Subject: overhead gantry robot for our welding lines

We build robotic welding lines, about ten a year. Each needs an overhead gantry robot that carries welded box beams between the stations. The beams are 2,650 mm long, 350 mm wide over the webs, 374 mm over the flanges and 420 mm high. Most weigh 380 kg, but the rating must be 1,000 kg.

The robot takes beams off stacking feet 140 mm high and carries them over fixtures up to 1.4 m high. It turns them half a turn either way within 12 s and sets them down within 0.5 mm of the taught place. It must reach 15 m along the aisle and 3 m across, at 0.8 m/s along, 0.6 m/s across and 0.25 m/s vertically. We also want a second powered bridge on the same track. It lifts nothing and carries warning beacons to a closed station. It may park at the entrance when the first bridge needs its full reach.

Columns may stand only in floor strips 700 mm wide, centred at 0, 4.2, 10.2, 16.2 and 20.4 m. Keep 4 m of aisle clear at the floor and 2.3 m of headroom at both ends. The bay is 8 m wide and 7 m high. The floor takes 18 t in all, without new foundations.

The line runs two shifts, indoors, in weld smoke and dust. If power or air fails, the load must stay up and gripped. ISO 10218 applies, with a proof load of 125%. Our floor cabinet gives 560 V DC, 24 V DC, fieldbus and safety controller; air is at 6 bar. Fences are ours.

This is a mid-priced machine: we pay for uptime, not for show. Our shop saws, cuts, folds, welds, turns, grinds, paints, and mills up to 1.5 m. Local firms cast, forge, cut gears, mould and print plastics, and make circuit boards.

**Design reasoning**

**What hangs from the bridge**

I allow 920 kg for the vertical ram with its gripper and 420 kg for the carriage. With 1,000 kg of load the lift carries 1,920 kg, or 18.8 kN, and the carriage puts 2,340 kg, or 23 kN, on its bridge. With 1,280 kg for the bridge, 3,620 kg travels. These masses are estimates until the parts are weighed.

**One girder or two**

With two girders the ram could hang between them, free of twist. But a second box weighs about 590 kg (14,160 mm² × 5.3 m of steel) and lengthens the trucks, which costs travel. I use one welded S235 box, 300 × 400 mm, with the ram 379 mm behind its middle.

- Bending: 23 kN × 5 m / 4 = 29 kN m, which gives 18 MPa and 0.8 mm of sag at mid-span.
- Twist: 18.8 kN × 0.379 m = 7.1 kN m, which gives 3.4 MPa of shear in the 10 mm webs. This holds only while the box is closed, so the bottom flange ramps up to each foot and is welded through to it.

The truck blocks sit 260 mm ahead of the girder's middle and 560 mm behind it, so the ram's line falls between them. The worst rear block carries about 16 kN of its 77.6 kN rating.

**Runways over uneven bays**

The floor strips leave bays of up to 6 m. The worst truck load, with the carriage at its end of travel, is 26 kN. A 200 × 350 × 10 mm tube spanning 6 m would sag 3.3 mm. Knee braces at 35° cut the free length to 3.6 m and the sag to 0.7 mm, with 24 MPa in the tube. A deeper tube would need no knees but would raise everything above it.

A bare 220 × 10 mm column moves 3.5 mm at its top under the cross drive's 4.8 kN peak. A leg 500 mm outboard, welded to the column by braces, turns it into a truss and leaves the aisle free. Rows 5,000 mm apart leave 4,480 mm between base plates. Frame tubes are S355, sawn and welded. Each runway seat rests on a 5 mm shim and in slots that allow 5 mm either way.

**Straight rails on crooked weldments**

Runways, girder, ram and gripper are all longer than the mill's 1.5 m. Sending them out for machining would still leave steps at the runway joints on site. So 15 mm pads are welded on, and the rail seats are moulded on them in steel-filled epoxy against a levelled master, nominally 4.5 mm thick. On the runways they come out 2 to 10 mm thick. Trip cams welded on in the shop would then pass 1.5 to 9.5 mm below limit switches that see 8 mm, so both cams are welded on once the seats are moulded, 4 mm below the seats' faces. Every linear axis uses the same size 45 rail and block, 28 blocks in all.

**Drives**

All linear pinions have a 50 mm pitch radius. Each motor has its own drive, brake and absolute encoder.

- Travel: two 2 kW motors per bridge through 15:1. 2 × 6.4 N m × 15 × 0.94 / 0.05 m = 3.6 kN, or 1 m/s² on 3,620 kg, at 1 m/s.
- Cross: one such motor through 20:1 gives 2.4 kN on 2,340 kg, at 0.75 m/s.
- Lift: 23.9 N m × 50 × 0.94 / 0.05 m = just over 22.4 kN against 18.8 kN, at 0.3 m/s. An air cylinder of 100 mm bore takes 2.9 to 4.3 kN off the motor, but the motor can hold the load without it.
- Slewing: 2.4 N m × 500 × 0.88 = just over 1,000 N m. The beam's inertia at full load is about 600 kg m², so 20°/s is reached in well under a second.

The lift's tooth load peaks at 36 kN. A reducer shaft alone would carry all of it overhung, so an outboard roller bearing takes about three quarters.

**A load that cannot drop**

A telescopic ram would be lower, but it adds guides and play. The 7 m roof allows a single 200 × 200 × 10 mm tube. Four spring-applied rail brakes grip the rails themselves with 40 kN, twice the loaded ram. Oil opens them, from an air-driven booster behind a solenoid valve, so losing current or air shuts them.

A friction grip alone would depend on its clamping force. Here eight hooks reach under the beam, and serrated pads keep it from sliding along. The jaw screws are Tr 24 × 5 with a lead angle of 4.2°, so they lock themselves. Each jaw opens 140 mm, which takes the toes 63 mm clear of the flange.

One fixed stop cannot allow a full 360° of slewing. A swinging dog can, and it stops the gripper at 187° either way.

**Making ten a year**

No part justifies a casting pattern or a press tool. Plates are laser-cut, bars and tubes sawn, and sheet folded. Precise faces are kept to pieces that fit the machines: trucks, saddle and upright are ground, reducer plates milled, flanges turned. Gear covers and the pinion guard are printed in nylon powder. Rails, racks, reducers, motors, slewing ring, cylinder and energy chains are bought.

**Cables, air and dirt**

One power and one signal trunk feed each bridge through a chain in a trough outboard of its runway. More chains serve the carriage and the ram, and air follows the working bridge. Blocks have wipers and scrapers. Pumps grease the travel, cross and lift guides, and felt pinions grease the racks. The slewing ring and gripper come down to be greased by hand.

**Building and servicing it**

1. Level the columns on their anchor nuts, shim and clamp the runways, then weld in the ties.
2. Mould the seats, weld on the trip cams, then fit rails, blocks and racks.
3. Screw on the trucks and fit their drives; bed and dowel the girders on them.
4. Fit the carriage with its ram, then the cross and lift drives and the balance cylinder.
5. Hang the slewing ring, its drive and the gripper. Slotted plates set the backlash of the rack and slewing drives; two jacking screws hold the lift's setting.
6. Connect the cables, then proof-load with the lift limited to 0.1 m/s.

The lower lift blocks' screws are reached with a key through holes in the girder.

**Check against the brief**

- 1,000 kg: drives, girder and runways carry it by the sums above; hooks, slewing ring and joints are to be tested at the 125% proof load.
- 15 m along: met, 17 m for either bridge with the other parked at its own end.
- 3 m across: met with the beam along the aisle, 3.5 m. Missed with the beam across it beside a column, 2 × 1,065 = 2,130 mm: the rows must stand wider, unless the buyer needs no beam that way there, which is still to be asked.
- Over 1.4 m fixtures: met; the hooks' undersides rise to 1,585 mm. They also reach down to the 140 mm feet.
- Speeds: met, 1.0, 0.75 and 0.3 m/s.
- Half turn in 12 s: met, 9 s plus ramps.
- 0.5 mm placing: to be tested. The slewing gear's 0.12 mm of backlash alone gives 0.12 × 1,325 / 230 = 0.7 mm at the beam's ends, so places must be taught and reached from the same side.
- Floor strips: met, base plates are 520 mm along the aisle.
- Clear aisle and headroom: met, 4,480 and 2,585 mm.
- Bay: met, 7,031 mm wide including the side lamp, and 6.37 m high with the ram's upper buffer squeezed.
- 18 t: not shown. I estimate 16 t, or 17 t with the load, which is too close for a guess: the parts' masses must be summed before release, and the frame lightened if they exceed the limit.
- Second bridge: met; it has the same trucks and drives and carries two beacons.
- Supplies: voltages and air pressure met; the motors run on 560 V DC, brakes and sensors on 24 V, and the air parts on 6 bar. The buyer has yet to confirm that the cabinet gives 40 A at 560 V, with peaks of 55 A for under a second on the working bridge alone, and 16 A at 24 V.
- Two shifts in smoke and dust: the guides are sealed and greased; their life is to be tested.
- Load held without power or air: designed in, to be tested.
- ISO 10218: missed until the beam is safely stopped short of the columns; the rest is to be assessed with the line's fences and controller.
- Price: not costed.

Weak spots:

- The long ram bends about 1.3 mm at the grip per kN of side force when fully down, so it must settle before placing.
- An unbraked descent brings an estimated 1,490 J onto lower buffers rated at 1,600 J. With so little to spare, the moving masses must be confirmed first, or bigger buffers fitted. With the proof load it would be about 1,650 J, so for that load the lift drive is limited to 0.1 m/s, which keeps it under 1,400 J.
- Beside a column, a beam lying across the aisle must stay within 1,065 mm of the middle, and less where base ribs or the middle columns' boxes project. Before any beam is carried, the safety controller must be set to stop travel, cross travel and slewing short of the columns; whether the motors' encoders are safe enough for that has to be worked out.
- Each outer runway seat is centred 33 mm past the end of its knee brace, so it bears mainly on its inner part. Even 26 kN at the brace's edge, 139 mm off its axis, bends it with only 20 MPa.
- Moulded seats vary in thickness on the runways, so the screws there are matched on site: M12 × 40 for the rails and M8 × 50 for the racks, and 5 mm longer where the seat is over 7 mm thick. Both lengths come with the machine.

The model doesn't yet have the controller's stops short of the columns.

design.py (build123d, millimetres) builds the pieces and their assembly, and ends with product, the parts list, where each made piece names the folder of its shop programs. Its other words: bodies: what moves as one, the first standing still; joins: how the copies of a body hold; joints: a tree, each at 0 in the pose drawn; stops: copies that meet at the end of a range; couples: gears, screws, belts and cables; cables: drawn only; order: each copy with the way it comes from, and how far; show: about six seconds of the product at work; stands: false if it is held, hung or bolted down; mounted: what a wall, door or bench holds; carries: the load of its use; yearly: how many are made in a year; spec: the ratings, loads, sizes and flows of such a product; drives: what moves each axis; tools: tool points with their payload. Part 1 of 5:

FILE: design.py
"""Overhead transfer gantry of a robotic welding line. x runs across the aisle, y along it, z up."""

import math
from collections import defaultdict, namedtuple

from build123d import *


# ---------------------------------------------------------------- stock and standards
WEB, RIB, HOOK_T, PLATE, HEAVY = 10, 12, 15, 20, 25  # plate thicknesses
GRIND = 0.5  # comes off each ground face
SLAB = HEAVY - 2 * GRIND  # slide plates, ground on both faces
# The long weldments don't fit the mill. Once they are straightened and stress-relieved, their rail seats are moulded in
# steel-filled epoxy against a levelled master. This takes up the bow and the steps of the tubes: it is 3.5 to 6 thick on girder,
# ram and cross heads, and 2 to 10 on the runways, whose screws are 5 longer where it is over 7
PAD_BAR, SEAT_T, SHOULDER_H, BED_T = 15, 4.5, 5, 4
PAD = PAD_BAR + SEAT_T
RUNWAY_TAP = 20  # the threads of the runways' pads run on into the tube's wall, which is drawn whole
DOWEL_D, DOWEL_L, DOWEL_PLAY = 12, 30, 0.1
DOWEL_SEAT, DOWEL_SLIP = DOWEL_D - 0.02, DOWEL_D + DOWEL_PLAY
VENT = 8  # in each tube that welding closes
CLEAR = {3: 3.4, 4: 4.5, 5: 5.5, 6: 6.6, 8: 9, 10: 11, 12: 13.5, 16: 17.5, 20: 22, 24: 26}
PITCH = {3: 0.5, 4: 0.7, 5: 0.8, 6: 1, 8: 1.25, 10: 1.5, 12: 1.75, 16: 2, 20: 2.5}
NUT_H = {8: 6.8, 12: 10.8, 20: 18, 24: 21.5}  # ISO 4032
SIDES = (-1, 1)


def grid(xs, ys):
    return [(x, y) for x in xs for y in ys]


def square(half_x, half_y, at=(0, 0)):
    return grid((at[0] - half_x, at[0] + half_x), (at[1] - half_y, at[1] + half_y))


def row(count, pitch, middle=0):
    return [middle + (k - (count - 1) / 2) * pitch for k in range(count)]


def polar(radius, degrees):
    return radius * math.cos(math.radians(degrees)), radius * math.sin(math.radians(degrees))


def bolt_circle(diameter, count, at=(0, 0)):
    return [(at[0] + x, at[1] + y) for x, y in (polar(diameter / 2, (k + 0.5) * 360 / count) for k in range(count))]


Tube = namedtuple("Tube", "w h wall length start end", defaults=(0, 0))  # start, end: mitres in degrees

# ---------------------------------------------------------------- columns
ROW_X = 2500
STATIONS = (0, 4200, 10200, 16200, 20400)
BASE_Z, BASE_W, TONGUE_W, TONGUE_X = 70, 520, 340, 610
COLUMN_W, BRACE_W, BRACE_WALL, LEG_X = 220, 160, 6, 500
CAP_Z, CAP_W, SEAT_L, SEAT_Y = 3080, 340, 300, 1225
LEG_TOP, MID_BRACE_Z, STRUT_Z, KNEE_Z, KNEE_ANGLE = 2325, 1655, 670, 2420, 35
RIB_W, RIB_H = 110, 170
ANCHORS = square(210, 110) + square(110, 210) + grid([LEG_X], (-130, 130))
ANCHOR_L, SMALL_ANCHOR_L = 130, 40  # the length that is bonded into the floor is left off
CLAMP_X, CLAMP_BOLTS, CLAMP_BLOCK = 138, row(4, 70), (280, 50, 40)
CLAMP_STUD_L, CLAMP_STUD_TOP = 200, CAP_Z + 155
SHIM_T, CAP_SLOT = 5, 10  # each runway seat is levelled by its shim and lined up in the slots of the cap
LEG_GAP = LEG_X - (COLUMN_W + BRACE_W) / 2
BRACE = (BRACE_W, BRACE_W, BRACE_WALL)
COLUMN = Tube(COLUMN_W, COLUMN_W, 10, CAP_Z - BASE_Z)
LEG = Tube(*BRACE, LEG_TOP - BASE_Z, 0, 22.5)
UPPER_BRACE = Tube(*BRACE, (LEG_X - COLUMN_W / 2) * math.sqrt(2), -22.5, 45)
MIDDLE_BRACE = Tube(*BRACE, LEG_GAP * math.sqrt(2), -45, -45)
STRUT = Tube(*BRACE, LEG_GAP)
KNEE_BRACE = Tube(*BRACE, (CAP_Z - KNEE_Z) / math.sin(math.radians(KNEE_ANGLE)), KNEE_ANGLE, KNEE_ANGLE - 90)

# ---------------------------------------------------------------- runways and ties
RUNWAY_W, RUNWAY_H, OVERHANG = 200, 350, 90
RUNWAY_Z = CAP_Z + 2 * PLATE + SHIM_T
RUNWAY_MID, RUNWAY_TOP = RUNWAY_Z + RUNWAY_H / 2, RUNWAY_Z + RUNWAY_H
END_BAY, MIDDLE_BAY = STATIONS[1] - STATIONS[0], STATIONS[2] - STATIONS[1]
END_RUNWAY = Tube(RUNWAY_W, RUNWAY_H, 10, END_BAY + OVERHANG)
MIDDLE_RUNWAY = END_RUNWAY._replace(length=MIDDLE_BAY)
SPLICE, SPLICE_ALONG, SPLICE_UP = (340, 200, RIB), (50, 130), (-50, 50)  # on the outer face
UPPER_TIE, UPPER_TIE_Z = Tube(*BRACE, 2 * ROW_X - RUNWAY_W), 3335
LOWER_TIE, LOWER_TIE_Z = Tube(*BRACE, 2 * ROW_X - COLUMN_W), 2665
# The bridges' stops stand so near the ends of the rails that the blocks stay on with the buffers squeezed flat
STOP_PLATE, STOP_GAP, STOP_RIBS = (225, 160, HEAVY), 40, (-62, 62)
CAM_L, CAM_H, CAM_LIP, CAM_T = 380, 290, 55, 4

# ---------------------------------------------------------------- guides and racks
RAIL_W, RAIL_H, RAIL_SEAT = 45, 38, 21  # size 45 profile rail and block, ISO 12090-1
BLOCK_L, BLOCK_W, BLOCK_H, BLOCK_HOLE, BLOCK_TAP, NIPPLE_Z = 139.4, 86, 70, 30, 17, 54
DATUM = (BLOCK_W + DOWEL_D) / 2  # the blocks of each leading rail bear on two pins, this far from its middle
BRAKE_TEE = (12, 14, 46)  # length, width and height above the rail's seat of a rail brake's oil fitting
Rail = namedtuple("Rail", "length holes")
RAIL_PITCH, RACK_PITCH = 105, 40 * math.pi
X_RAIL, Y_RAIL, Z_RAIL = (Rail(count * RAIL_PITCH, row(count, RAIL_PITCH)) for count in (31, 21, 23))
JAW_RAIL = Rail(860, row(8, RAIL_PITCH))
Rack = namedtuple("Rack", "module teeth face hole_y bolt holes dowels", defaults=[()])  # hole_y: from the pitch line
X_RACK = Rack(4, 190, 40, -22, 8, row(19, RACK_PITCH))
Y_RACK = Rack(4, 167, 40, -22, 8, row(17, RACK_PITCH))
Z_RACK = Rack(5, 120, 50, -27, 12, row(15, RACK_PITCH), row(2, 13 * RACK_PITCH))
BACKLASH = 0.12
TRACK_MID = STATIONS[2] + 2 * RAIL_PITCH
X_RAILS_Y = row(6, X_RAIL.length, TRACK_MID)  # rails and racks come in sections that bridge the runways' joints
X_RACKS_MID, X_RACK_COUNT = STATIONS[2] + 3 * RACK_PITCH, 8
X_STOPS = {way: TRACK_MID + way * (len(X_RAILS_Y) * X_RAIL.length / 2 + STOP_GAP) for way in SIDES}
PAD_ENDS = (X_STOPS[-1], *STATIONS[1:-1], X_STOPS[1])
Pad = namedtuple("Pad", "length width drilled shoulder")  # shoulder: its edges across the pad
X_RACK_X, X_PAD_W = 2394, 140
Y_RAIL_Y, Y_RACK_Y, Y_PAD_EDGE, FRONT_PAD_W, REAR_PAD_W = 110, -26, 140, 120, 60
Z_RAILS_X, Z_RACK_X, Z_RAIL_MID, Z_RACK_MID, Z_PAD_MID, Z_PAD = (-90, 40), 133, 3915, 4245, 3835, (2750, 250)

# ---------------------------------------------------------------- drives
Servo = namedtuple("Servo", "flange pilot pilot_h circle bolt screw shaft shaft_l stator brake encoder drive")
SERVO_80 = Servo(80, 70, 3, 90, 6, 20, 19, 35, 100, 36, 25, 70)
SERVO_130 = Servo(130, 110, 5, 145, 8, 25, 22, 55, 150, 50, 35, 110)
SERVO_180 = Servo(180, 114.3, 4, 200, 12, 35, 35, 80, 270, 70, 40, 170)
IO_SOCKETS, IO_D, IO_L = grid((-12, 12), [0]), 12, 10  # M12 sockets for what lies near a drive
SOCKET_L, PLUG_L, PLUG_THREAD = 25, 60, 10  # M23 hybrid connector
Shaft = namedtuple("Shaft", "d length key_w key_h key_depth screw screw_l washer washer_t")  # keys to DIN 6885
SHAFT_17 = Shaft(17, 36, 5, 5, 3, 6, 16, 26, 3)
SHAFT_22 = Shaft(22, 36, 6, 6, 3.5, 8, 20, 32, 4)
SHAFT_32 = Shaft(32, 58, 10, 8, 5, 12, 25, 44, 5)
SHAFT_55 = Shaft(55, 110, 0, 0, 0, 20, 40, 60, 8)  # splined, and longer by the journal of its outboard bearing
SPLINE_MODULE, SPLINE_TEETH, SPLINE_L, SPLINE_PLAY = 2, 26, 82, 0.02  # DIN 5480 W 55 x 2 x 26
SUPPORT_BORE, SUPPORT_RACE, SUPPORT_D, SUPPORT_W, PINION_NOSE = 50, 66, 90, 23, 5  # spherical roller bearing 22210
Reducer = namedtuple("Reducer", "body pilot shoulder circle bolt length shaft")
REDUCER_75 = Reducer(80, 70, 20, 85, 6, 100, SHAFT_22)
REDUCER_100 = Reducer(102, 90, 30, 120, 8, 165, SHAFT_32)
REDUCER_180 = Reducer(182, 160, 30, 215, 12, 260, SHAFT_55)
Mount = namedtuple("Mount", "length width slot_x slot_y pin_y bore")
MOUNT_100, MOUNT_180, SLOT_W, SLOT_PLAY = Mount(210, 130, 85, 30, 54, 90), Mount(290, 190, 120, 70, 15, 160.1), 14, 4
Gear = namedtuple("Gear", "module teeth face hub length")
PINION, LIFT_PINION, SLEW_PINION = Gear(4, 25, 40, 60, 83), Gear(5, 20, 50, 82, 83), Gear(4, 23, 46, 60, 70)
DRIVE_GEAR, SCREW_GEAR = Gear(2, 60, 20, 44, 37), Gear(2, 61, 20, 32, 33)
Drive = namedtuple("Drive", "servo reducer ratio gear")
DRIVES = {
    "X": Drive(SERVO_130, REDUCER_100, 15, PINION),
    "Y": Drive(SERVO_130, REDUCER_100, 20, PINION),
    "Z": Drive(SERVO_180, REDUCER_180, 50, LIFT_PINION),
    "C": Drive(SERVO_80, REDUCER_100, 100, SLEW_PINION),
    "Jaw": Drive(SERVO_80, REDUCER_75, 5, DRIVE_GEAR),
}
PINION_R, PINION_HOLE = PINION.module * PINION.teeth / 2, 120
FELT_TEETH, FELT_FACE, FELT_DEPTH, AXLE_D, AXLE_TOP = 18, 24, 80, 12, 16  # a felt pinion greases each rack through its hollow axle
GREASE_D, GREASE_HOLE, DIVIDER, DIVIDER_BOLTS, DIVIDER_OUTLETS = 4, 6, (90, 30, 30), grid((-37, 37), [0]), row(5, 12)
# The slewing ring and the gripper come down within reach of the floor, and are greased by hand
NIPPLE_DEPTH = SLAB + BLOCK_H - NIPPLE_Z  # under the top of a slide plate
Buffer = namedtuple("Buffer", "d length stud")  # cellular polyurethane, rated at three quarters of its length
BIG_BUFFER = Buffer(80, 80, 12)  # 800 J; unbraked, the lift brings 570 J up to one, and 1490 J down on two
CROSS_BUFFER = Buffer(100, 100, 12)  # 1550 J; the loaded carriage brings 780 J
TRAVEL_BUFFER = Buffer(125, 125, 12)  # 3000 J; the heavier truck of the loaded bridge brings 1450 J
STUD_L, OVERTRAVEL = 18, 10
# Each linear axis has two switches, this far apart, that meet one cam at each end. On the first the safety controller brakes
# the axis to 0.1 m/s, which takes 310, 190 and 35 mm at rated load and speed; on the second, at the range's end, it stops it.
X_SLOW, Y_SLOW, Z_SLOW = 350, 250, 50
SENSOR_D, SENSOR_L, SENSOR_TAIL, SENSOR_GAP = 18, 94, 20, 4  # M18 x 1 barrel, IEC 60947-5-2
FLAG, LONG_FLAG = (Z_SLOW + 100, 30, 20), (Y_SLOW + 100, 30, 15)
REFLECTOR_D, REFLECTOR_T, SENSOR_HUB, HUB_PORTS, HUB_BOLTS = 84, 6, (30, 150, 20), grid([0], row(5, 22)), grid([0], (-66, 66))
LIFT_REACH, LIGHT_REACH = SLAB + BLOCK_H + SEAT_T - FLAG[2] - SENSOR_GAP, 35


def felt_radius(rack):
    return rack.module * FELT_TEETH / 2


# ---------------------------------------------------------------- bridges
YELLOW_Y, WHITE_Y, YELLOW_L, WHITE_L = 17800, 4300, 5300, 5900
GIRDER_TOP, GIRDER_H, GIRDER_W, WEB_Y = 4130, 400, 300, 138
BELLY_X, RAMP, RAMP_R = 2250, 110, 20  # the bottom flange turns up by 45 degrees toward each truck
RAMP_L = math.hypot(RAMP, RAMP) - WEB  # its end meets the foot, and leaves a vee for the weld
WEB_Z, WEB_H = GIRDER_TOP - GIRDER_H + WEB, GIRDER_H - WEB - RIB
FOOT_Z, FOOT_W, FOOT_BOLTS = WEB_Z + RAMP - PLATE, 410, grid(row(3, 100), (-178, 178))
FOOT_DOWELS = [(s * 50, s * 178) for s in SIDES]  # reamed with both trucks on their rails, so that nothing is strained
DUCT_Z, DIAPHRAGMS = WEB_Z + (WEB_H + RAMP) / 2, row(5, 1040)  # a cable runs through the diaphragms
STRAPS, STRAP = (-1650, -720, 720, 1650), (WEB_H - 30, 25, WEB)
WEB_COVER, WEB_COVER_AT, WEB_COVER_BOLTS = (260, 220, 3), (-2290, 3990), square(112, 92)
TYPE_PLATE, TYPE_PLATE_AT, TYPE_PLATE_BOLTS = (150, 80, 3), (-1760, 3850), grid((-60, 60), [0])
TRUCK_Z = RUNWAY_TOP + PAD + BLOCK_H
TRUCK_TOP = TRUCK_Z + SLAB
TRUCK_ENDS, TRUCK_W, TRUCK_BLOCKS, TRUCK_EAR = (-370, 670), 200, (-260, 560), (-235, 150)
TRUCK_DATUM, TRUCK_SEAT_Z = grid([-DATUM], TRUCK_BLOCKS), FOOT_Z - BED_T - PLATE - TRUCK_TOP
CHEEK_X, CHEEK_END, TRUCK_SEAT_W, BUFFER_Z, GAP_SENSOR_Z = 71, 115, 250, 45, 175
X_DRIVE = (X_RACK_X - PINION_R - ROW_X, 320)
X_SWITCHES, X_FELT, TAIL_LAMP_AT = grid([-135], row(2, X_SLOW, 305)), (X_RACK_X - felt_radius(X_RACK) - ROW_X, 195), (-150, 600)
PUMP_AT, PUMP_W, PUMP_H, PUMP_OUTLET_Z, PUMP_HOLES = (0, 380), 70, 190, 50, grid([0], (-54, 54))
GREASE_HOLES = grid([0], (TRUCK_BLOCKS[0] + 95, TRUCK_BLOCKS[1] - 95))
Y_STOP, Y_STOP_Y, Y_BUFFER_Z, STRIKER = (260, 60, 160), 32, 100, (100, 100, 30)
SERVICE_X, SERVICE_D = 1650, 20  # a key reaches the screws of the lower Z blocks through the girder

# ---------------------------------------------------------------- carriage and ram
CARRIAGE_X, Y_STROKE, Z_RANGE = 950, 3500, (-500, 1000)  # with the lower buffers squeezed, the hooks are 15 above the floor
SADDLE_Z = GIRDER_TOP + PAD + BLOCK_H
SADDLE_TOP = SADDLE_Z + SLAB
SADDLE_X, SADDLE_Y, BLOCK_SINK = 320, 165, (17.5, 10.5)
Y_PAIR = (105, 250)  # four blocks on each rail: a rear one carries 12 kN of its 77.6 kN rating
Y_BLOCKS, Y_GREASE = [p for x in Y_PAIR for p in square(x, Y_RAIL_Y)], square(sum(Y_PAIR) / 2, Y_RAIL_Y)
Y_DRIVE, Y_SWITCHES, Y_FELT = (0, Y_RACK_Y + PINION_R), grid(row(2, Y_SLOW), [30]), (215, Y_RACK_Y + felt_radius(Y_RACK))
Y_PUMP_AT, Y_DIVIDER_AT, Z_DIVIDER_AT, SENSOR_HUB_AT = (-285, 0), (0, -Y_RAIL_Y), (-25, 4530), (-160, 4350)
UPRIGHT_X, UPRIGHT_Z, UPRIGHT_BACK = (-210, 325), (3780, 4635), SADDLE_Y + SLAB
Z_BLOCKS, RAIL_BRAKES = grid(Z_RAILS_X, (3870, 4460)), grid(Z_RAILS_X, (4070, 4320))
Y_DATUM, Z_DATUM = grid((-Y_PAIR[1], Y_PAIR[1]), [DATUM - Y_RAIL_Y]), [(x - DATUM, z) for x, z in Z_BLOCKS[2:]]
Z_DRIVE, Z_SWITCHES, Z_FELT = (Z_RACK_X + PINION_R, 4410), grid([-30], row(2, Z_SLOW, 4385)), (Z_RACK_X + felt_radius(Z_RACK), 4585)
Z_GREASE = grid((-143, *Z_RAILS_X, 100), [4580])  # the outer two lead to the lower blocks
BEARING_POST, BEARING_POST_X = (260, 40, 74), 292  # it carries the outboard bearing of the lift pinion
POST_BOLTS, POST_DOWELS, SUPPORT_HOLD = row(4, 70), row(2, 140), grid([-40], (-45, 45))  # the last hold the support on the mill
BUFFER_SEAT, BUFFER_SEAT_Y, LOWER_BUFFERS = (220, 90, HEAVY), 160, grid((-55, 55), [5])
BUFFER_POST_AT, BUFFER_POST_L = (-25, 197), 130  # the stop lug stays 100 under the girder
GUSSETS_X, GUSSET = (-201, 294), (270, 280)
JACKS = grid([12], row(2, 140, Z_DRIVE[1] - SADDLE_TOP))  # two screws set and hold the lift's backlash
LEDGE, LEDGE_X = (60, PLATE, Z_DRIVE[1] - MOUNT_180.length / 2 - SADDLE_TOP), 178  # the lift drive stands on it
ARM_X, ARM_END, ARM_TOP, SHELF_Z, SHELF_FRONT, SHELF_BOLTS_Y = 160, 660, 4320, 4400, 484, (520, 610)
RAM_W, RAM_Z = 200, 1670
RAM = Tube(RAM_W, RAM_W, 10, 3580)
Z_PAD_Y = UPRIGHT_BACK + BLOCK_H
RAM_Y = Z_PAD_Y + PAD + RAM_W / 2
RAM_BACK, RAM_TOP = RAM_Y + RAM_W / 2, RAM_Z + RAM.length
RAM_GLANDS = ((-62, 3250), (-40, 3300), (-60, 2120))
RAM_HEAD_W, RAM_HEAD_Y, STOP_LUG = 240, (115, 600), (105, 80, 80)
# ISO 15552 cylinder, 100 bore; at each end its piston runs 10 further than the buffers give
CYLINDER_AT, CYLINDER_W, CYLINDER_BOLT, PISTON_SPARE = (45, 544), 110, 44.5, 80
CYLINDER_STROKE = Z_RANGE[1] - Z_RANGE[0] + 2 * PISTON_SPARE
CYLINDER_L, CYLINDER_CAP, PISTON_L = 138 + CYLINDER_STROKE, 45, 48
ROD_D, ROD_THREAD, ROD_BOSS, ROD_SHOULDER, BARREL_D = 25, 40, 55, 51, 108
# The rod pushes the ram's head through a floating joint, which hangs from its flange through a hole in the head
FLOAT_FLANGE, FLOAT_BOLTS, FLOAT_D, FLOAT_L, FLOAT_TAP, FLOAT_GRIP = (80, 80, 15), square(30, 30), 56, 57, 32, 28
ROD_NUT_H = 10  # ISO 4035
ROD_END = ROD_SHOULDER + PISTON_SPARE - Z_RANGE[0] + ROD_THREAD
CYLINDER_Z = RAM_TOP + HEAVY - FLOAT_L + FLOAT_GRIP - ROD_END
STOOL_X, STOOL_TOP, STOOL_LEG = 70, (170, 120, PLATE), (CYLINDER_Z - SHELF_Z - PLATE, 100, RIB)
TANK_D, TANK_L, TANK_OUT, TANK_AT, TANK_BOLTS = 270, 600, 150, (565, 4365), square(25, 18)  # on the right shelf arm
TANK_TOP, TANK_PORTS = -45, grid([0], (-62, 62))
REGULATOR_AT, REGULATOR, REGULATOR_HOLES = (-100, 560), (56, 56, 90), grid((-40, 40), [0])
AIR_D, PILOT_D, FITTING_L, HOSE_X = 16, 6, 24, 75  # hoses and push-in fittings
AIR_PORT, PILOT_PORT, COIL_PORT = (12, 35), (-16, 35), (-16, 78)
# An air-over-oil booster on the left shelf arm opens the rail brakes
BOOSTER_OUT, BOOSTER_TOP, BOOSTER_PORT = 53, -45, (30, -21)
BOOSTER_OIL, BOOSTER_AIR = (45, 110), (95, 170)  # diameter and length of its two barrels
OIL_D, OIL_BEND = 6, 25

# ---------------------------------------------------------------- slewing axis and gripper
RING_TEETH, RING_BORE, RING_RACE, RING_H, RING_STEP = 115, 270, 360, 50, 8
INNER_BOLTS, OUTER_BOLTS = bolt_circle(310, 8), bolt_circle(405, 8)
C_DRIVE = (0, SLEW_PINION.module * (RING_TEETH + SLEW_PINION.teeth) / 2)
GUARD_W, GUARD_Y, GUARD_H, GUARD_BOLTS = 200, (190, 358), 70, grid((-50, 50), [348])  # over the slewing pinion
RAM_FOOT_D, TURNTABLE_D, CABLE_BORE = 400, 440, 80
RING_Z = RAM_Z - SLAB - RING_H - RING_STEP
FLANGE_D, FLANGE_T, SPIGOT_D, SPIGOT_H, SPIGOT_PLAY = 290, 28, 160, 6, 0.12  # tool flange: 160 H7/e8
FLANGE_BOLTS, DOWEL_AT = bolt_circle(250, 8), polar(125, 45)
# A rib of the hub throws a dog over, under a switch at 183 degrees and against a post at 187 degrees either way
STOP_RIB_R, DOG_Y, DOG, DOG_SWING, DOG_POST_D, DOG_PIVOT, DOG_WASHER = 270, -360, (120, 36, PLATE), 35, 40, (16, 25), (30, 5.5)
DOG_TOP = RAM_Z - SENSOR_L - SENSOR_GAP
DOG_STOPS = [(s * (x + dx), DOG_Y + y + dy) for s in SIDES
             for (x, y), (dx, dy) in [(polar(100, 90 - DOG_SWING), polar((DOG[1] + DOG_POST_D) / 2, -DOG_SWING))]]
DOG_SWITCHES = grid((-54, 54), [DOG_Y + 66])
SPREADER_TOP, SPREADER_W, SPREADER_X, HEAD_Y, CENTRE_PLATE = 1340, 100, 200, 820, (460, 680, RIB)
FLANGE_Z = SPREADER_TOP + RIB + PLATE
NECK_D, NECK_WALL, NECK_L = 168, 8, RING_Z - SLAB - FLANGE_Z - FLANGE_T
SPREADER_BEAM = Tube(SPREADER_W, SPREADER_W, 5, 2 * HEAD_Y - SPREADER_W)
HEAD_X, HEAD_CAP_W, HEAD_CAP_T, HEAD_BOLT, HEAD_PAD = 435, 110, PLATE - GRIND, 26, (810, 60)
CROSS_HEAD = Tube(SPREADER_W, SPREADER_W, 8, 2 * (HEAD_X - HEAD_CAP_T))
HEAD_DOWELS = grid([0], (-HEAD_BOLT, HEAD_BOLT))
CARRIER, CARRIER_X, JAW_STROKE, HOOK_BOLTS = (260, 90, 60), 220, 140, (-50, 0, 50)
JAW_BLOCKS = grid((-140, 0), [0])  # the peak grip loads each with 10 kN of its 103 kN static rating
CARRIER_OUT = HEAD_X - JAW_STROKE - CARRIER_X
CARRIER_IN = CARRIER_OUT - CARRIER[0]
CARRIER_TOP = SPREADER_TOP - SPREADER_W - PAD - BLOCK_H
SCREW_Z = CARRIER_TOP - CARRIER[2] / 2
SCREW_DROP = SPREADER_TOP - SPREADER_W / 2 - SCREW_Z
SCREW_D, SCREW_LEAD, NUT_D, NUT_FLANGE, NUT_BOLTS = 24, 5, 32, 10, bolt_circle(46, 4)  # Tr 24 x 5, DIN 103
BEARING_D, BEARING_W, BEARING_RACE, BEARING_LIP, SPACER_L, SPACER_BORE = 40, 12, 24.4, 34, 4, 17.2  # 6203
BEARING_SEAT, JOURNAL_D, END_FLOAT = BEARING_D - 0.02, SHAFT_17.d + 0.01, 2  # N7 and k6; the far bearing floats in H7
RETAINER_D, RETAINER_T, RETAINER_BOLTS = 68, 4, bolt_circle(54, 4)
GEAR_CENTRES = DRIVE_GEAR.module * (DRIVE_GEAR.teeth + SCREW_GEAR.teeth) / 2
COVER_W, COVER_H, COVER_WALL, COVER_BOLTS = 140, 56, 3, grid((-78, 78), (10, GEAR_CENTRES - 10))
GEAR_PLATE_W = 176
WORK_L, WORK_W, WORK_H, WORK_Z, WORK_FOOT_H = 2650, 350, 420, 620, 140
JAW_PAD, JAW_PAD_Z, JAW_PAD_BOLT, TOE, TOE_H = (220, CARRIER[1] + 2 * HOOK_T, PLATE), 790, 80, 85, 35
JAW_PAD_SINK, JAW_PAD_EDGE = (11, 7), 2
SERRATIONS, SERRATION_DEPTH = row(22, 4), 1.7  # upright 90 degree grooves: their teeth hold the work along its length
TOE_RAMP, TOE_ANGLE = 40, 15
HOOK_X = WORK_W / 2 + JAW_PAD[2] - CARRIER_X
STACK_AT, STACK_FEET = ((400, -225), (440, -225)), (-120, 970)
WORK_FOOT_BOLTS = grid((-70, 70), [0])
SET_DOWN = (-850, 7200)

# ---------------------------------------------------------------- energy chains
Chain = namedtuple("Chain", "w h radius run turn")  # turn: the bend curls under (-1) or over (1) the end link
YELLOW_CHAIN, WHITE_CHAIN = Chain(130, 64, 125, 960, -1), Chain(130, 64, 125, 1795, -1)
Y_CHAIN, Z_CHAIN = Chain(130, 64, 125, 520, -1), Chain(80, 50, 100, 300, 1)
TONGUE_L, TONGUE_T, BAR_RECESS = 60, 6, 5
TROUGH_T, TROUGH_L, TROUGH_OUT, TROUGH_BOLTS = 3, 2400, 130, (-900, 900)
TROUGH_W, TROUGH_H = Y_CHAIN.w + 5 + 2 * TROUGH_T, 2 * Y_CHAIN.h + 4 + TROUGH_T  # it guides both runs, with 5 of play
SHORT_TROUGH_L = 2140  # the left row ends behind the column head, 180 beyond the bend of the parked chain
TROUGH_DROP = 2 * Y_CHAIN.radius + TROUGH_T  # from the chain's end link to the trough's underside
TROUGHS_Y = {s: row(8, s * TROUGH_L, STATIONS[2] + s * 600) for s in SIDES}  # toward the bend; right: yellow bridge; left: white
FEED_TROUGH, FIXED_END_X, FEED_X, FEED_WINDOW, GROMMET_T = 4, -800, -1050, (200, 96), 3  # troughs before this one have glide rails
GLIDE_RAIL, GLIDE_BOLTS, GLIDE_Y = (TROUGH_L - 6, 24, Y_CHAIN.h), (-1100, 1100), 52
BRACKET_L, BRACKET_H, BRACKET_T, BRACKET_W = 200, 100, 10, 50  # unequal angle, EN 10056
X_TROUGH_X, X_TROUGH_Z = ROW_X + RUNWAY_W / 2 + TROUGH_OUT, TRUCK_TOP + WEB - TROUGH_DROP
Y_TROUGH_Y, Y_TROUGH_Z, Y_CHAIN_X = -WEB_Y - TROUGH_OUT, SADDLE_TOP - TROUGH_DROP, 100
TOW_Y, FEED_Y = {1: 600, -1: -280}, {s: TROUGHS_Y[s][FEED_TROUGH] + s * FEED_X for s in SIDES}
Z_CHAIN_X, Z_CHAIN_Z = -55, 3050
Z_STRAND_Y = RAM_BACK + RIB + Z_CHAIN.h / 2 + 2 * Z_CHAIN.radius
GUIDE_Y, GUIDE_L, GUIDE_W, GUIDE_H, GUIDE_T, GUIDE_BOLTS = Z_STRAND_Y + 27, 1710, 96, 35, 3, (-22, 22)
GUIDE_POST, SHELF_NOSE_W = (80, 65, WEB), 86  # both lie inside the guide's channel
GUIDE_ROWS = (15, GUIDE_POST[0] + PLATE / 2)  # of its screws, into post and shelf
GUIDE_END_X = 220  # of the lift chain's fixed end

# ---------------------------------------------------------------- boxes, boards and lamps
CABINET, CABINET_X, MAIN_CABINET_X, CABINET_WALL = (300, 210, 500), 2400, 2465, 1.5
BOX, BOX_WALL, BOX_FLOOR, LID_T, EAR = (240, 160, 90), 6, 8, 4, 14
PORT_Z, SIGNAL_PORT_Z, GLAND_L, GLAND_BORE = 35, 150, 30, {16: 8, 25: 17.5, 32: 24}
LONG_STRIP, SHORT_STRIP, STRIP_W, STRIP_H = 252, 172, 40, 48
BOARD, BOARD_HOLES, BOARD_Z, BOARD_STUD = (120, 70, 1.6), square(55, 30), 260, 12
# Beside each strip a fieldbus module stands on two posts, over the cables
BUS_MODULE, BUS_MODULE_Y, BUS_MODULE_Z, BUS_MODULE_HOLES = (84, 40, 30), -50, 52, grid((-49, 49), [0])
BUS_POSTS, BUS_POST_TAP = [(x, BUS_MODULE_Y) for x, _ in BUS_MODULE_HOLES], 10
CABINET_PORTS = {  # name: (thread, x on the rear wall)
    "Main cabinet": {"power": (25, 115), "signal": (25, 69), "far motor": (25, 23), "motor": (25, -23), "Y power": (25, -69),
                     "Y signal": (25, -115), "front switch": (16, -45), "rear switch": (16, 15), "pump": (16, 45), "gap": (16, 75)},
    "Left cabinet": {"power": (25, -115), "signal": (25, -69), "link": (25, -23), "motor": (25, 23),
                     "gap": (16, -45), "beacon": (16, -15), "pump": (16, 15), "tail": (16, 105)},
    "Right cabinet": {"link": (25, 23), "motor": (25, -23),
                      "front switch": (16, -60), "rear switch": (16, 0), "tail": (16, 30), "pump": (16, 60), "beacon": (16, 90)},
}
BOX_PORTS = {  # name: (thread, x, wall)
    "Base box": {"power": (25, 55, 1), "signal": (25, 0, 1), "lamps": (16, -55, 1),
                 "power socket": (32, 40, -1), "signal socket": (32, -40, -1)},
    "Carriage box": {"Z motor": (32, -70, -1), "power": (25, -15, -1), "signal": (25, 30, -1), "Y motor": (25, 70, -1),
                     "valve": (16, -85, 1), "gripper": (25, -50, 1), "C motor": (25, -10, 1), "pump": (16, 35, 1),
                     "switches": (16, 70, 1)},
    "Gripper box": {"trunk": (25, 0, 1), "front motor": (25, -60, 1), "sensor": (16, 60, 1), "rear motor": (25, 60, -1)},
}
BOX_BOLTS, CABINET_BOLTS = grid((-BOX[0] / 2 - EAR, BOX[0] / 2 + EAR), [0]), square(CABINET[0] / 2 + EAR, 70)
LID_BOLTS, DOOR_BOLTS = square(BOX[0] / 2 - 10, BOX[1] / 2 - 10), square(CABINET[0] / 2 - 12, CABINET[2] / 2 - 16)
CARRIAGE_BOX_AT, DECK_FRONT, DECK_X, GRIPPER_BOX_Y, BASE_BOX_Z, AIR_INLET_Z = (-245, -320), -470, 120, 260, 1200, 900
BOX_EARTH, CABINET_EARTH, EARTH_STUD_Z, LUG_L = (-BOX[0] / 2 - EAR, -32), (-CABINET[0] / 2 - EAR, -95), 45, 22
MOUNT_BAR = (300, 100, WEB)
CLEAT_X, CLEAT_Z, CLEAT_H, CLEAT_BOLTS = 150, (2200, 2800), 52, [REGULATOR_HOLES[0], BOX_BOLTS[1]]
TRUNKS, AIR_LANE = (("power", 16, -30), ("signal", 16, 0)), 26  # name, diameter, lane in the chain
TRUNK_LANES = [(d, y) for _, d, y in TRUNKS] + [(AIR_D, AIR_LANE)]
LIFT_LANES = {"C motor": (11, 11), "gripper": (13, -11)}
PANEL, PANELS_AT = (355, 250, 3), {-1: (-2700, 1370), 1: (2650, 1370)}
DUCT, DUCT_AT = Tube(80, 40, 4, 540), (20, 1565)
Beacon = namedtuple("Beacon", "d h")
BEACON, TAIL_LAMP, BEACON_X, BEACON_BASE = Beacon(140, 240), Beacon(90, 130), 2800, 24
LAMP_Y, LAMP_DEPTH, LAMP_TAP, LAMP_BOLTS = -62, 36, 17, grid((-50, 50), [0])
SHORT_LAMP, SHORT_LAMP_AT = (190, 90), (-2780, 3175)
LONG_LAMP, LONG_LAMP_AT = (310, 95), (2820, 3297)
ROUND_LAMP_D, ROUND_LAMP_AT, FAR_LAMP_AT = 190, (3070, 3050), (3826, 2490)
LAMP_ARM, LAMP_ARM_Z = Tube(*BRACE, 720, -45), 2510
LAMP_RISER_X, CLIP_DROP, CLIP_EYE = ROW_X + CAP_W / 2 + 12, 85, (20, 7)
BOND_Y, BOND_DROP = 300, 32  # an earth wire joins each middle column to the nearest trough bracket
RISERS = [(d, X_TROUGH_X - lane) for _, d, lane in TRUNKS] + [(AIR_D, X_TROUGH_X - AIR_LANE), (6, LAMP_RISER_X)]
COLUMN_CLEAT = [(d, x - ROW_X - CLEAT_X) for d, x in RISERS]  # each bore's diameter and place
CARRIAGE_CLEAT, CARRIAGE_CLEAT_AT = {"air": (AIR_D, 0), "valve": (6, 35), "C motor": (11, 70), "gripper": (13, 105)}, (55, 80)
LAMP_CABLE_Z = X_TROUGH_Z - CLIP_DROP + CLIP_EYE[0]

# ================================================================ features
UP, DOWN, RIGHT, LEFT, BACK, FRONT = (0, 0, 1), (0, 0, -1), (1, 0, 0), (-1, 0, 0), (0, 1, 0), (0, -1, 0)
CUT, CENTRE = Mode.SUBTRACT, [(0, 0)]


def boss(d, z0, z1, points=CENTRE, plane=Plane.XY, mode=Mode.ADD):
    """Cylinders from z0 to z1 at the points of a plane."""
    with Locations(*[plane.location * Pos(x, y, (z0 + z1) / 2) for x, y in points]):
        Cylinder(d / 2, abs(z1 - z0), mode=mode)


def holes(d, points=CENTRE, z0=-1, z1=70, plane=Plane.XY):
    boss(d, z0, z1, points, plane, CUT)


def block(length, width, z0, z1, points=CENTRE, mode=Mode.ADD):
    with Locations(*[(x, y, (z0 + z1) / 2) for x, y in points]):
        Box(length, width, abs(z1 - z0), mode=mode)


def blind_taps(d, depth, points, plane):
    """Tapped holes under a plane, with the tap drill three pitches deeper."""
    holes(d, points, 0, -depth, plane)
    holes(round(d - PITCH[d], 1), points, 0, -depth - 3 * PITCH[d], plane)


def moved(points, at):
    return [(x + at[0], y + at[1]) for x, y in points]


def block_holes(centres):
    return [p for at in centres for p in square(BLOCK_HOLE, BLOCK_HOLE, at)]


def rack_length(rack):
    return rack.teeth * math.pi * rack.module


def rack_back(rack):
    return rack.module - rack.face


def rack_holes(rack, count, middle=0):
    return [at + x for at in row(count, rack_length(rack), middle) for x in rack.holes]


def chain_holes(chain, at=(-TONGUE_L / 2, 0)):
    return moved(grid([0], (12 - chain.w / 2, chain.w / 2 - 12)), at)


def beacon_holes(beacon, at=(0, 0)):
    return moved(grid((-beacon.d / 2 - 10, beacon.d / 2 + 10), [0]), at)


def outline(corners, radius=0):
    """A closed sketch through the corners, taken anticlockwise."""
    with BuildSketch() as s:
        Polygon(*corners, align=None)
        if radius:
            fillet(s.vertices(), radius)
    return s.sketch


def channel(width, height, t):
    """The section of a channel folded to a radius of one thickness, on the YZ plane."""
    with BuildSketch(Plane.YZ) as s:
        with Locations((0, height)):
            RectangleRounded(width, 2 * height, 2 * t)
            RectangleRounded(width - 2 * t, 2 * (height - t), t, mode=CUT)
            Rectangle(2 * width, 2 * height, align=(Align.CENTER, Align.MIN), mode=CUT)
    return s.sketch


def teeth(module, count):
    """A 20 degree involute wheel with a tooth toward -y."""
    r, pressure = module * count / 2, math.radians(20)
    base, root, tip = r * math.cos(pressure), r - 1.25 * module, r + module

    def flank(radius, tooth, side):
        roll = math.acos(min(1, base / radius))
        half = (math.pi * module - BACKLASH) / (4 * r) + math.tan(pressure) - pressure - math.tan(roll) + roll
        return polar(radius, 360 * tooth / count - 90 + side * math.degrees(half))

    edges = []
    for k in range(count):
        for side in SIDES:
            edges.append(Edge.make_three_point_arc(*(flank(radius, k, side) for radius in (max(base, root), r, tip))))
            if base > root:
                edges.append(Edge.make_line(flank(root, k, side), flank(base, k, side)))
        edges.append(Edge.make_line(flank(tip, k, -1), flank(tip, k, 1)))
        edges.append(Edge.make_line(flank(root, k, 1), flank(root, k + 1, -1)))
    return Face(Wire.combine(edges, 1e-6)[0])


def tube(size, vent=True):
    """A length of cold-formed hollow section along z, mitred about y."""
    with BuildPart() as p:
        with BuildSketch(Plane.XY.offset(-size.w)):
            RectangleRounded(size.w, size.h, 2 * size.wall)
            RectangleRounded(size.w - 2 * size.wall, size.h - 2 * size.wall, size.wall, mode=CUT)
        extrude(amount=size.length + 2 * size.w)
        for z, mitre, keep in ((0, size.start, Keep.TOP), (size.length, size.end, Keep.BOTTOM)):
            split(bisect_by=Plane((0, 0, z), z_dir=(-math.tan(math.radians(mitre)), 0, 1)), keep=keep)
        if vent:
            holes(VENT, [(0, size.length / 2)], 0, -size.w, Plane.YZ)
    return p.part


def flat(size, drilled=(), radius=0):
    """A rectangular bar or plate on z = 0, with (diameter, points) through it."""
    with BuildPart() as p:
        block(size[0], size[1], 0, size[2])
        if radius:
            fillet(p.edges().filter_by(Axis.Z), radius)
        for d, points in drilled:
            holes(d, points)
    return p.part


def pad_bar(pad):
    return flat((pad.length, pad.width, PAD_BAR), pad.drilled)


def make_rail_seat(pad, edges=None):
    """It covers a pad along x, or a strip of it. Rails and racks are pushed against its shoulder."""
    low, high = edges or (-pad.width / 2, pad.width / 2)
    with BuildPart() as p:
        block(pad.length, high - low, PAD_BAR, PAD, [(0, (low + high) / 2)])
        block(pad.length, pad.shoulder[1] - pad.shoulder[0], PAD, PAD + SHOULDER_H, [(0, sum(pad.shoulder) / 2)])
        for d, points in pad.drilled:
            holes(CLEAR.get(d, DOWEL_SLIP), points)
    return p.part


def post(d, length, tap=0):
    """A round bar on z = 0, with a tapped hole in its top."""
    with BuildPart() as p:
        boss(d, 0, length)
        if tap:
            blind_taps(tap, STUD_L + 4, CENTRE, Plane.XY.offset(length))
    return p.part


# ================================================================ columns
def make_base_plate():
    with BuildPart() as p:
        a, b = BASE_W / 2, TONGUE_W / 2
        extrude(outline([(-a, -a), (a, -a), (a, -b), (TONGUE_X, -b), (TONGUE_X, b), (a, b), (a, a), (-a, a)], 20), HEAVY)
        holes(CLEAR[24], ANCHORS)
    return p.part


def make_column():
    return tube(COLUMN)


def make_leg():
    return tube(LEG)


def make_upper_brace():
    return tube(UPPER_BRACE)


def make_middle_brace():
    return tube(MIDDLE_BRACE)


def make_strut():
    return tube(STRUT)


def make_knee_brace():
    return tube(KNEE_BRACE)


def gusset(width, height, drilled=()):
    """A stiffener with its corner sniped to clear the weld."""
    with BuildPart() as p:
        extrude(outline([(12, 0), (width, 0), (width, 20), (20, height), (0, height), (0, 12)]), RIB)
        for d, points in drilled:
            holes(d, points)
    return p.part


def make_rib():
    return gusset(RIB_W, RIB_H)


def cap(seats):
    with BuildPart() as p:
        block(CAP_W, seats[-1] - seats[0] + SEAT_L, 0, PLATE, [(0, (seats[0] + seats[-1]) / 2)])
        fillet(p.edges().filter_by(Axis.Z), 10)
        with BuildSketch(), Locations(*grid((-CLAMP_X, CLAMP_X), [seat + y for seat in seats for y in CLAMP_BOLTS])):
            SlotCenterToCenter(CAP_SLOT, CLEAR[20])
        extrude(amount=PLATE, mode=CUT)
    return p.part


def make_end_cap():
    return cap((0, SEAT_Y))


def make_middle_cap():
    return cap((-SEAT_Y, 0, SEAT_Y))


def make_mount_bar():
    return flat(MOUNT_BAR, [(6, [*BOX_BOLTS, *REGULATOR_HOLES, BOX_EARTH])])


def make_blue_panel():
    return flat(PANEL, [(CLEAR[6], BOX_BOLTS)], 8)


def make_duct():
    return tube(DUCT, vent=False)


def make_lamp_arm():
    return tube(LAMP_ARM, vent=False)


# ================================================================ runways
def runway(size, splices):
    with BuildPart() as p:
        add(tube(size, vent=False))
        holes(10, grid(SPLICE_UP, splices), 0, size.w, Plane.YZ)
    return p.part


def make_end_runway():
    return runway(END_RUNWAY, SPLICE_ALONG)


def make_middle_runway():
    return runway(MIDDLE_RUNWAY, [*SPLICE_ALONG, *(MIDDLE_BAY - z for z in SPLICE_ALONG)])


def make_runway_lid():
    return flat((RUNWAY_W - 8, RUNWAY_H - 8, WEB), radius=16)


def seat_plate(t):
    return flat((CAP_W, SEAT_L, t), [(CLEAR[20], grid((-CLAMP_X, CLAMP_X), CLAMP_BOLTS))], 10)


def make_sole_plate():
    return seat_plate(PLATE)


def make_shim():
    return seat_plate(SHIM_T)


def make_clamp_block():
    return flat(CLAMP_BLOCK, [(20, grid(CLAMP_BOLTS, [0]))])


def make_splice_plate():
    return flat(SPLICE, [(CLEAR[10], grid([s * z for s in SIDES for z in SPLICE_ALONG], SPLICE_UP))], 10)


def x_pad(s, bay):
    """The pad's +y edge lies flush with the runway's inner face; its shoulder stands between rail and rack."""
    near, far = PAD_ENDS[bay:bay + 2]
    rail = (X_PAD_W - RUNWAY_W) / 2
    rack = rail + ROW_X - X_RACK_X

    def along(ys):
        return [s * (y - (near + far) / 2) for y in ys if near < y < far]

    drilled = [(12, grid(along(at + y for at in X_RAILS_Y for y in X_RAIL.holes), [rail])),
               (X_RACK.bolt, grid(along(rack_holes(X_RACK, X_RACK_COUNT, X_RACKS_MID)), [rack + X_RACK.hole_y]))]
    return Pad(far - near, X_PAD_W, drilled, (rail + RAIL_W / 2, rack + rack_back(X_RACK)))


def make_end_pad():
    return pad_bar(x_pad(1, 0))


def make_left_end_pad():
    return pad_bar(x_pad(-1, 0))


def make_middle_pad():
    return pad_bar(x_pad(1, 1))


def make_mirrored_middle_pad():
    return pad_bar(x_pad(-1, 1))


def make_far_pad():
    return pad_bar(x_pad(1, 3))


def make_left_far_pad():
    return pad_bar(x_pad(-1, 3))


def make_upper_tie():
    return tube(UPPER_TIE)


def make_lower_tie():
    return tube(LOWER_TIE)


def make_stop_plate():
    return flat(STOP_PLATE)


def make_trip_cam():
    with BuildPart() as p:
        with BuildSketch(Plane.YZ):
            with Locations((CAM_H, CAM_LIP)):
                RectangleRounded(2 * CAM_H, 2 * CAM_LIP, 2 * CAM_T)
                RectangleRounded(2 * (CAM_H - CAM_T), 2 * (CAM_LIP - CAM_T), CAM_T, mode=CUT)
            Rectangle(CAM_H, CAM_LIP, align=Align.MIN, mode=Mode.INTERSECT)
        extrude(amount=CAM_L / 2, both=True)
    return p.part


def make_trough_bracket():
    with BuildPart() as p:
        t = BRACKET_T
        extrude(outline([(0, 0), (BRACKET_L, 0), (BRACKET_L, t), (t, t), (t, BRACKET_H), (0, BRACKET_H)]), BRACKET_W)
        holes(6, [(TROUGH_OUT, BRACKET_W / 2)], 1, -t - 1, Plane.XZ)
        holes(6, grid((BOND_DROP, CLIP_DROP), [BRACKET_W / 2]), -1, t + 1, Plane.YZ)
    return p.part


def trough(drilled):
    with BuildPart() as p:
        extrude(channel(TROUGH_W, TROUGH_H, TROUGH_T), TROUGH_L / 2 - 1, both=True)
        holes(CLEAR[6], grid(TROUGH_BOLTS, [0]))
        holes(*drilled)
    return p.part


def make_trough():
    return trough((CLEAR[6], grid(GLIDE_BOLTS, (-GLIDE_Y, GLIDE_Y))))


def make_short_trough():
    with BuildPart() as p:
        add(make_trough())
        split(bisect_by=Plane.YZ.offset(SHORT_TROUGH_L - TROUGH_L / 2), keep=Keep.BOTTOM)
    return p.part


def make_yellow_trough():
    return trough((CLEAR[8], moved(chain_holes(Y_CHAIN), (Y_CHAIN_X - TROUGH_L / 2, 0))))


def make_feed_trough():
    with BuildPart() as p:
        add(trough((CLEAR[8], moved(chain_holes(Y_CHAIN), (FIXED_END_X, 0)))))
        with BuildSketch(), Locations((FEED_X, 0)):
            RectangleRounded(*FEED_WINDOW, 15)
        extrude(amount=TROUGH_T, mode=CUT)
    return p.part


def lamp_bracket(bars, discs, lamps):
    """Bars (x0, x1, z0, z1) and discs (diameter, centre) in one plate, with screw and cable holes for its lamps."""
    with BuildPart() as p:
        with BuildSketch(Plane(origin=(-lamps[0][0], -lamps[0][1], 0))):
            for x0, x1, z0, z1 in bars:
                with Locations((x0, z0)):
                    Rectangle(x1 - x0, z1 - z0, align=Align.MIN)
            for d, at in discs:
                with Locations(at):
                    Circle(d / 2)
        extrude(amount=WEB)
        for at in moved(lamps, (-lamps[0][0], -lamps[0][1])):
            holes(20, [at])
            holes(CLEAR[6], moved(LAMP_BOLTS, at))
    return p.part


def make_left_lamp_bracket():
    wall = -ROW_X - RUNWAY_W / 2
    return lamp_bracket([(-2975, wall, 3225, 3255), (-2885, -2675, 3125, 3230)], [(150, (-2795, 3162))], [SHORT_LAMP_AT])


def make_right_lamp_bracket():
    wall = ROW_X + RUNWAY_W / 2
    bars = [(wall, 3160, 3240, 3290), (2630, 3050, 3240, 3365), (3050, 3160, 3180, 3320), (3150, 3230, 3135, 3425),
            (2680, 3160, 3135, 3165), (2780, 2860, 3160, 3245)]
    return lamp_bracket(bars, [(ROUND_LAMP_D, ROUND_LAMP_AT)], [LONG_LAMP_AT, ROUND_LAMP_AT])


def make_far_lamp_bracket():
    bars = [(3490, 3830, 2480, 2600), (3560, 3880, 2540, 2640)]
    return lamp_bracket(bars, [(ROUND_LAMP_D, FAR_LAMP_AT), (90, (3840, 2640))], [FAR_LAMP_AT])


# ================================================================ trucks and girders
def truck_plate():
    with BuildPart() as p:
        (front, rear), (ear_x, ear_y), a = TRUCK_ENDS, TRUCK_EAR, TRUCK_W / 2
        corners = [(-a, front), (a, front), (a, rear), (ear_x, rear), (ear_x, ear_y), (-a, ear_y - 100)]
        extrude(outline(corners, 15), SLAB)
        for d, points in ((CLEAR[10], block_holes(grid([0], TRUCK_BLOCKS)) + GREASE_HOLES), (PINION_HOLE, [X_DRIVE]),
                          (12, square(MOUNT_100.slot_y, MOUNT_100.slot_x, X_DRIVE)), (SENSOR_D, X_SWITCHES), (AXLE_D, [X_FELT]),
                          (6, moved(PUMP_HOLES, PUMP_AT) + beacon_holes(TAIL_LAMP, TAIL_LAMP_AT))):
            holes(d, points)
    return p.part


def make_truck_plate():
    """The right truck leads: its blocks bear on the datum pins."""
    with BuildPart() as p:
        add(truck_plate())
        holes(DOWEL_SEAT, TRUCK_DATUM)
    return p.part


def make_left_truck_plate():
    """Its blocks find their own place in the play of their holes, and are tightened after a run along the rails."""
    with BuildPart() as p:
        add(mirror(truck_plate(), Plane.YZ, mode=Mode.PRIVATE))
    return p.part


def make_truck_cheek():
    with BuildPart() as p:
        front, rear, top, a = TRUCK_ENDS[0] + PLATE, TRUCK_ENDS[1] - PLATE, TRUCK_SEAT_Z, FOOT_W / 2 - 60
        extrude(outline([(front, 0), (rear, 0), (rear, CHEEK_END), (a, top), (-a, top), (front, CHEEK_END)]), RIB)
        holes(16, [(X_FELT[1], PUMP_OUTLET_Z)])
    return p.part


def make_truck_seat():
    return flat((TRUCK_SEAT_W, FOOT_W, PLATE), [(16, FOOT_BOLTS), (DOWEL_SEAT, FOOT_DOWELS)], 10)

def make_foot_bed():
    """The levelled girder is bedded on its trucks as they stand on the rails"""
    with BuildPart() as p:
        with Locations((0, 0, PLATE)):
            add(flat((TRUCK_SEAT_W, FOOT_W, BED_T), [(CLEAR[16], FOOT_BOLTS), (DOWEL_SLIP, FOOT_DOWELS)], 10))
    return p.part


def buffer_plate(height):
    with BuildPart() as p:
        block(2 * CHEEK_X + 20, height, 0, PLATE, [(0, height / 2)])
        holes(TRAVEL_BUFFER.stud, [(0, BUFFER_Z)])
    return p.part


def make_buffer_plate():
    return buffer_plate(CHEEK_END)


def make_sensor_plate():
    with BuildPart() as p:
        add(buffer_plate(GAP_SENSOR_Z + 28))
        holes(SENSOR_D, [(0, GAP_SENSOR_Z)])
    return p.part


def make_reflector_plate():
    with BuildPart() as p:
        add(buffer_plate(GAP_SENSOR_Z + 45))
        holes(6, [(0, GAP_SENSOR_Z)])
    return p.part


def make_tow_arm():
    with BuildPart() as p:
        reach, tip = X_TROUGH_X - ROW_X - CHEEK_X, TROUGH_W / 2
        block(80, reach + tip, 0, WEB, [(0, (reach - tip) / 2)])
        holes(8, chain_holes(YELLOW_CHAIN, (0, 0)))
    return p.part


def web(length):
    with BuildPart() as p:
        with BuildSketch() as s:
            half = [(BELLY_X, 0), (BELLY_X + RAMP, RAMP), (length / 2, RAMP), (length / 2, WEB_H)]
            Polygon(*half, *((-x, z) for x, z in reversed(half)), align=None)
            fillet(s.vertices().group_by(Axis.Y)[0], RAMP_R)
        extrude(amount=WEB)
    return p.part


def make_yellow_web():
    with BuildPart() as p:
        add(web(YELLOW_L))
        heights = {z - WEB_Z for _, z in block_holes([Z_BLOCKS[0], RAIL_BRAKES[0]])}
        holes(SERVICE_D, grid((-SERVICE_X, SERVICE_X), sorted(heights)))
    return p.part


def make_white_web():
    return web(WHITE_L)


def front_web(plain, at, bolts):
    with BuildPart() as p:
        add(plain)
        holes(6, moved(bolts, (at[0], at[1] - WEB_Z)))
    return p.part


def make_yellow_front_web():
    return front_web(make_yellow_web(), TYPE_PLATE_AT, TYPE_PLATE_BOLTS)


def make_white_front_web():
    return front_web(make_white_web(), WEB_COVER_AT, WEB_COVER_BOLTS)


def make_type_plate():
    return flat(TYPE_PLATE, [(CLEAR[6], TYPE_PLATE_BOLTS)], 8)


def make_web_cover():
    return flat(WEB_COVER, [(CLEAR[6], WEB_COVER_BOLTS)], 8)


def make_yellow_top_flange():
    return flat((YELLOW_L, GIRDER_W, RIB), [(6, moved([*CABINET_BOLTS, CABINET_EARTH], (MAIN_CABINET_X, 0)))])


def make_white_top_flange():
    taps = [p for s in SIDES
            for p in moved([*CABINET_BOLTS, CABINET_EARTH], (s * CABINET_X, 0)) + beacon_holes(BEACON, (s * BEACON_X, 0))]
    return flat((WHITE_L, GIRDER_W, RIB), [(6, taps)])


def make_bottom_flange():
    with BuildPart() as p:
        with BuildSketch(Plane.XZ) as s:
            (run, rise), (dx, dz) = polar(RAMP_L, 45), polar(WEB, -45)
            knuckle = BELLY_X + WEB * math.tan(math.radians(22.5))
            half = [(knuckle, 0), (BELLY_X + run + dx, WEB + rise + dz), (BELLY_X + run, WEB + rise), (BELLY_X, WEB)]
            Polygon(*half, *((-x, z) for x, z in reversed(half)), align=None)
            fillet(s.vertices().group_by(Axis.Y)[1], RAMP_R)
            fillet(s.vertices().group_by(Axis.Y)[0], RAMP_R + WEB)
        extrude(amount=GIRDER_W / 2, both=True)
    return p.part


def girder_foot(length):
    with BuildPart() as p:
        inner, outer = BELLY_X + RAMP - ROW_X, length / 2 - ROW_X
        block(outer - inner, FOOT_W, 0, PLATE, [((inner + outer) / 2, 0)])
        fillet(p.edges().filter_by(Axis.Z), 10)
        holes(CLEAR[16], FOOT_BOLTS)
        holes(DOWEL_SLIP, FOOT_DOWELS)
    return p.part


def make_yellow_foot():
    return girder_foot(YELLOW_L)


def make_white_foot():
    return girder_foot(WHITE_L)


def make_diaphragm():
    with BuildPart() as p:
        block(2 * (WEB_Y - WEB), WEB_H, 0, WEB, [(0, WEB_H / 2)])
        chamfer(p.edges().filter_by(Axis.Z), 15)
        holes(120, [(0, DUCT_Z - WEB_Z)])
    return p.part


def make_girder_end():
    return flat((2 * (WEB_Y - WEB), WEB_H - RAMP, WEB), [(25, CENTRE)])


def make_web_strap():
    return flat(STRAP)


def y_pad(width, rack):
    """The pad's -y edge lies toward the edge of the girder."""
    middle = Y_PAD_EDGE - width / 2
    drilled = [(12, grid([s * Y_RAIL.length / 2 + x for s in SIDES for x in Y_RAIL.holes], [middle - Y_RAIL_Y]))]
    if rack:
        drilled.append((rack.bolt, grid(rack_holes(rack, 2), [middle + Y_RACK_Y + rack.hole_y])))
    shoulder = (middle - Y_RAIL_Y + RAIL_W / 2, middle + Y_RACK_Y + rack_back(rack) if rack else width / 2)
    return Pad(2 * Y_RAIL.length, width, drilled, shoulder)


def make_front_pad():
    return pad_bar(y_pad(FRONT_PAD_W, Y_RACK))


def make_rear_pad():
    return pad_bar(y_pad(REAR_PAD_W, None))


def make_stop_post():
    with BuildPart() as p:
        add(flat(Y_STOP))
        holes(CROSS_BUFFER.stud, [(Y_STOP_Y, Y_BUFFER_Z)], -Y_STOP[1], Y_STOP[1], Plane.XZ)
    return p.part


def make_striker():
    return flat(STRIKER)


def make_flag():
    return flat(FLAG)


def make_long_flag():
    return flat(LONG_FLAG)


def pin_holes(mount):
    """They hold the plate on the mill, and take the fitter's pin wrench as the backlash is set."""
    return square(mount.slot_x, mount.pin_y)


def reducer_plate(mount, reducer):
    """The reducer's pilot sits in the bore; the slots set the pinion's backlash."""
    with BuildPart() as p:
        block(mount.length, mount.width, 0, PLATE)
        holes(mount.bore)
        chamfer(p.edges().filter_by(GeomType.CIRCLE).sort_by(Axis.Z)[-1], 1)
        holes(CLEAR[reducer.bolt], bolt_circle(reducer.circle, 4))
        holes(1.5 * reducer.bolt + 2, bolt_circle(reducer.circle, 4), 0, reducer.bolt + 0.5)
        holes(CLEAR[6], pin_holes(mount))
        with BuildSketch(), Locations(*square(mount.slot_x, mount.slot_y)):
            SlotCenterToCenter(SLOT_PLAY, SLOT_W, rotation=90)
        extrude(amount=PLATE, mode=CUT)
    return p.part


def make_reducer_plate():
    return reducer_plate(MOUNT_100, REDUCER_100)


def make_lift_reducer_plate():
    return reducer_plate(MOUNT_180, REDUCER_180)


# ================================================================ carriage and ram
def make_saddle():
    with BuildPart() as p:
        block(2 * SADDLE_X, 2 * SADDLE_Y, 0, SLAB)
        for d, points in ((CLEAR[10], block_holes(Y_BLOCKS)), (PINION_HOLE, [Y_DRIVE]), (SENSOR_D, Y_SWITCHES),
                          (12, square(MOUNT_100.slot_x, MOUNT_100.slot_y, Y_DRIVE)), (CLEAR[GREASE_HOLE], Y_GREASE),
                          (AXLE_D, [Y_FELT]), (6, moved(PUMP_HOLES, Y_PUMP_AT) + moved(DIVIDER_BOLTS, Y_DIVIDER_AT))):
            holes(d, points)
        holes(DOWEL_SEAT, Y_DATUM)
        holes(BLOCK_SINK[0], block_holes(Y_BLOCKS), SLAB - BLOCK_SINK[1])
    return p.part


def make_upright():
    with BuildPart() as p:
        (left, right), (bottom, top) = UPRIGHT_X, UPRIGHT_Z
        down, heel = (0, -bottom), ARM_X + 25
        corners = [(left, bottom), (heel, bottom), (right, SADDLE_Z - 40), (right, top), (left, top)]
        extrude(outline(moved(corners, down), 20), SLAB)
        for d, points in ((CLEAR[10], block_holes(Z_BLOCKS + RAIL_BRAKES)), (REDUCER_180.pilot + 8, [Z_DRIVE]), (SENSOR_D, Z_SWITCHES),
                          (12, square(MOUNT_180.slot_y, MOUNT_180.slot_x, Z_DRIVE)), (CLEAR[GREASE_HOLE], Z_GREASE),
                          (AXLE_D, [Z_FELT]), (DOWEL_SEAT, Z_DATUM)):
            holes(d, moved(points, down))
        blind_taps(6, 14, moved(moved(DIVIDER_BOLTS, Z_DIVIDER_AT) + moved(HUB_BOLTS, SENSOR_HUB_AT), down), Plane.XY.offset(SLAB))
    return p.part


def make_bearing_post():
    with BuildPart() as p:
        add(flat(BEARING_POST))
        holes(DOWEL_SEAT, grid(POST_DOWELS, [0]), z1=BEARING_POST[2])
        blind_taps(16, 35, grid(POST_BOLTS, [0]), Plane.XY.offset(BEARING_POST[2]))
    return p.part
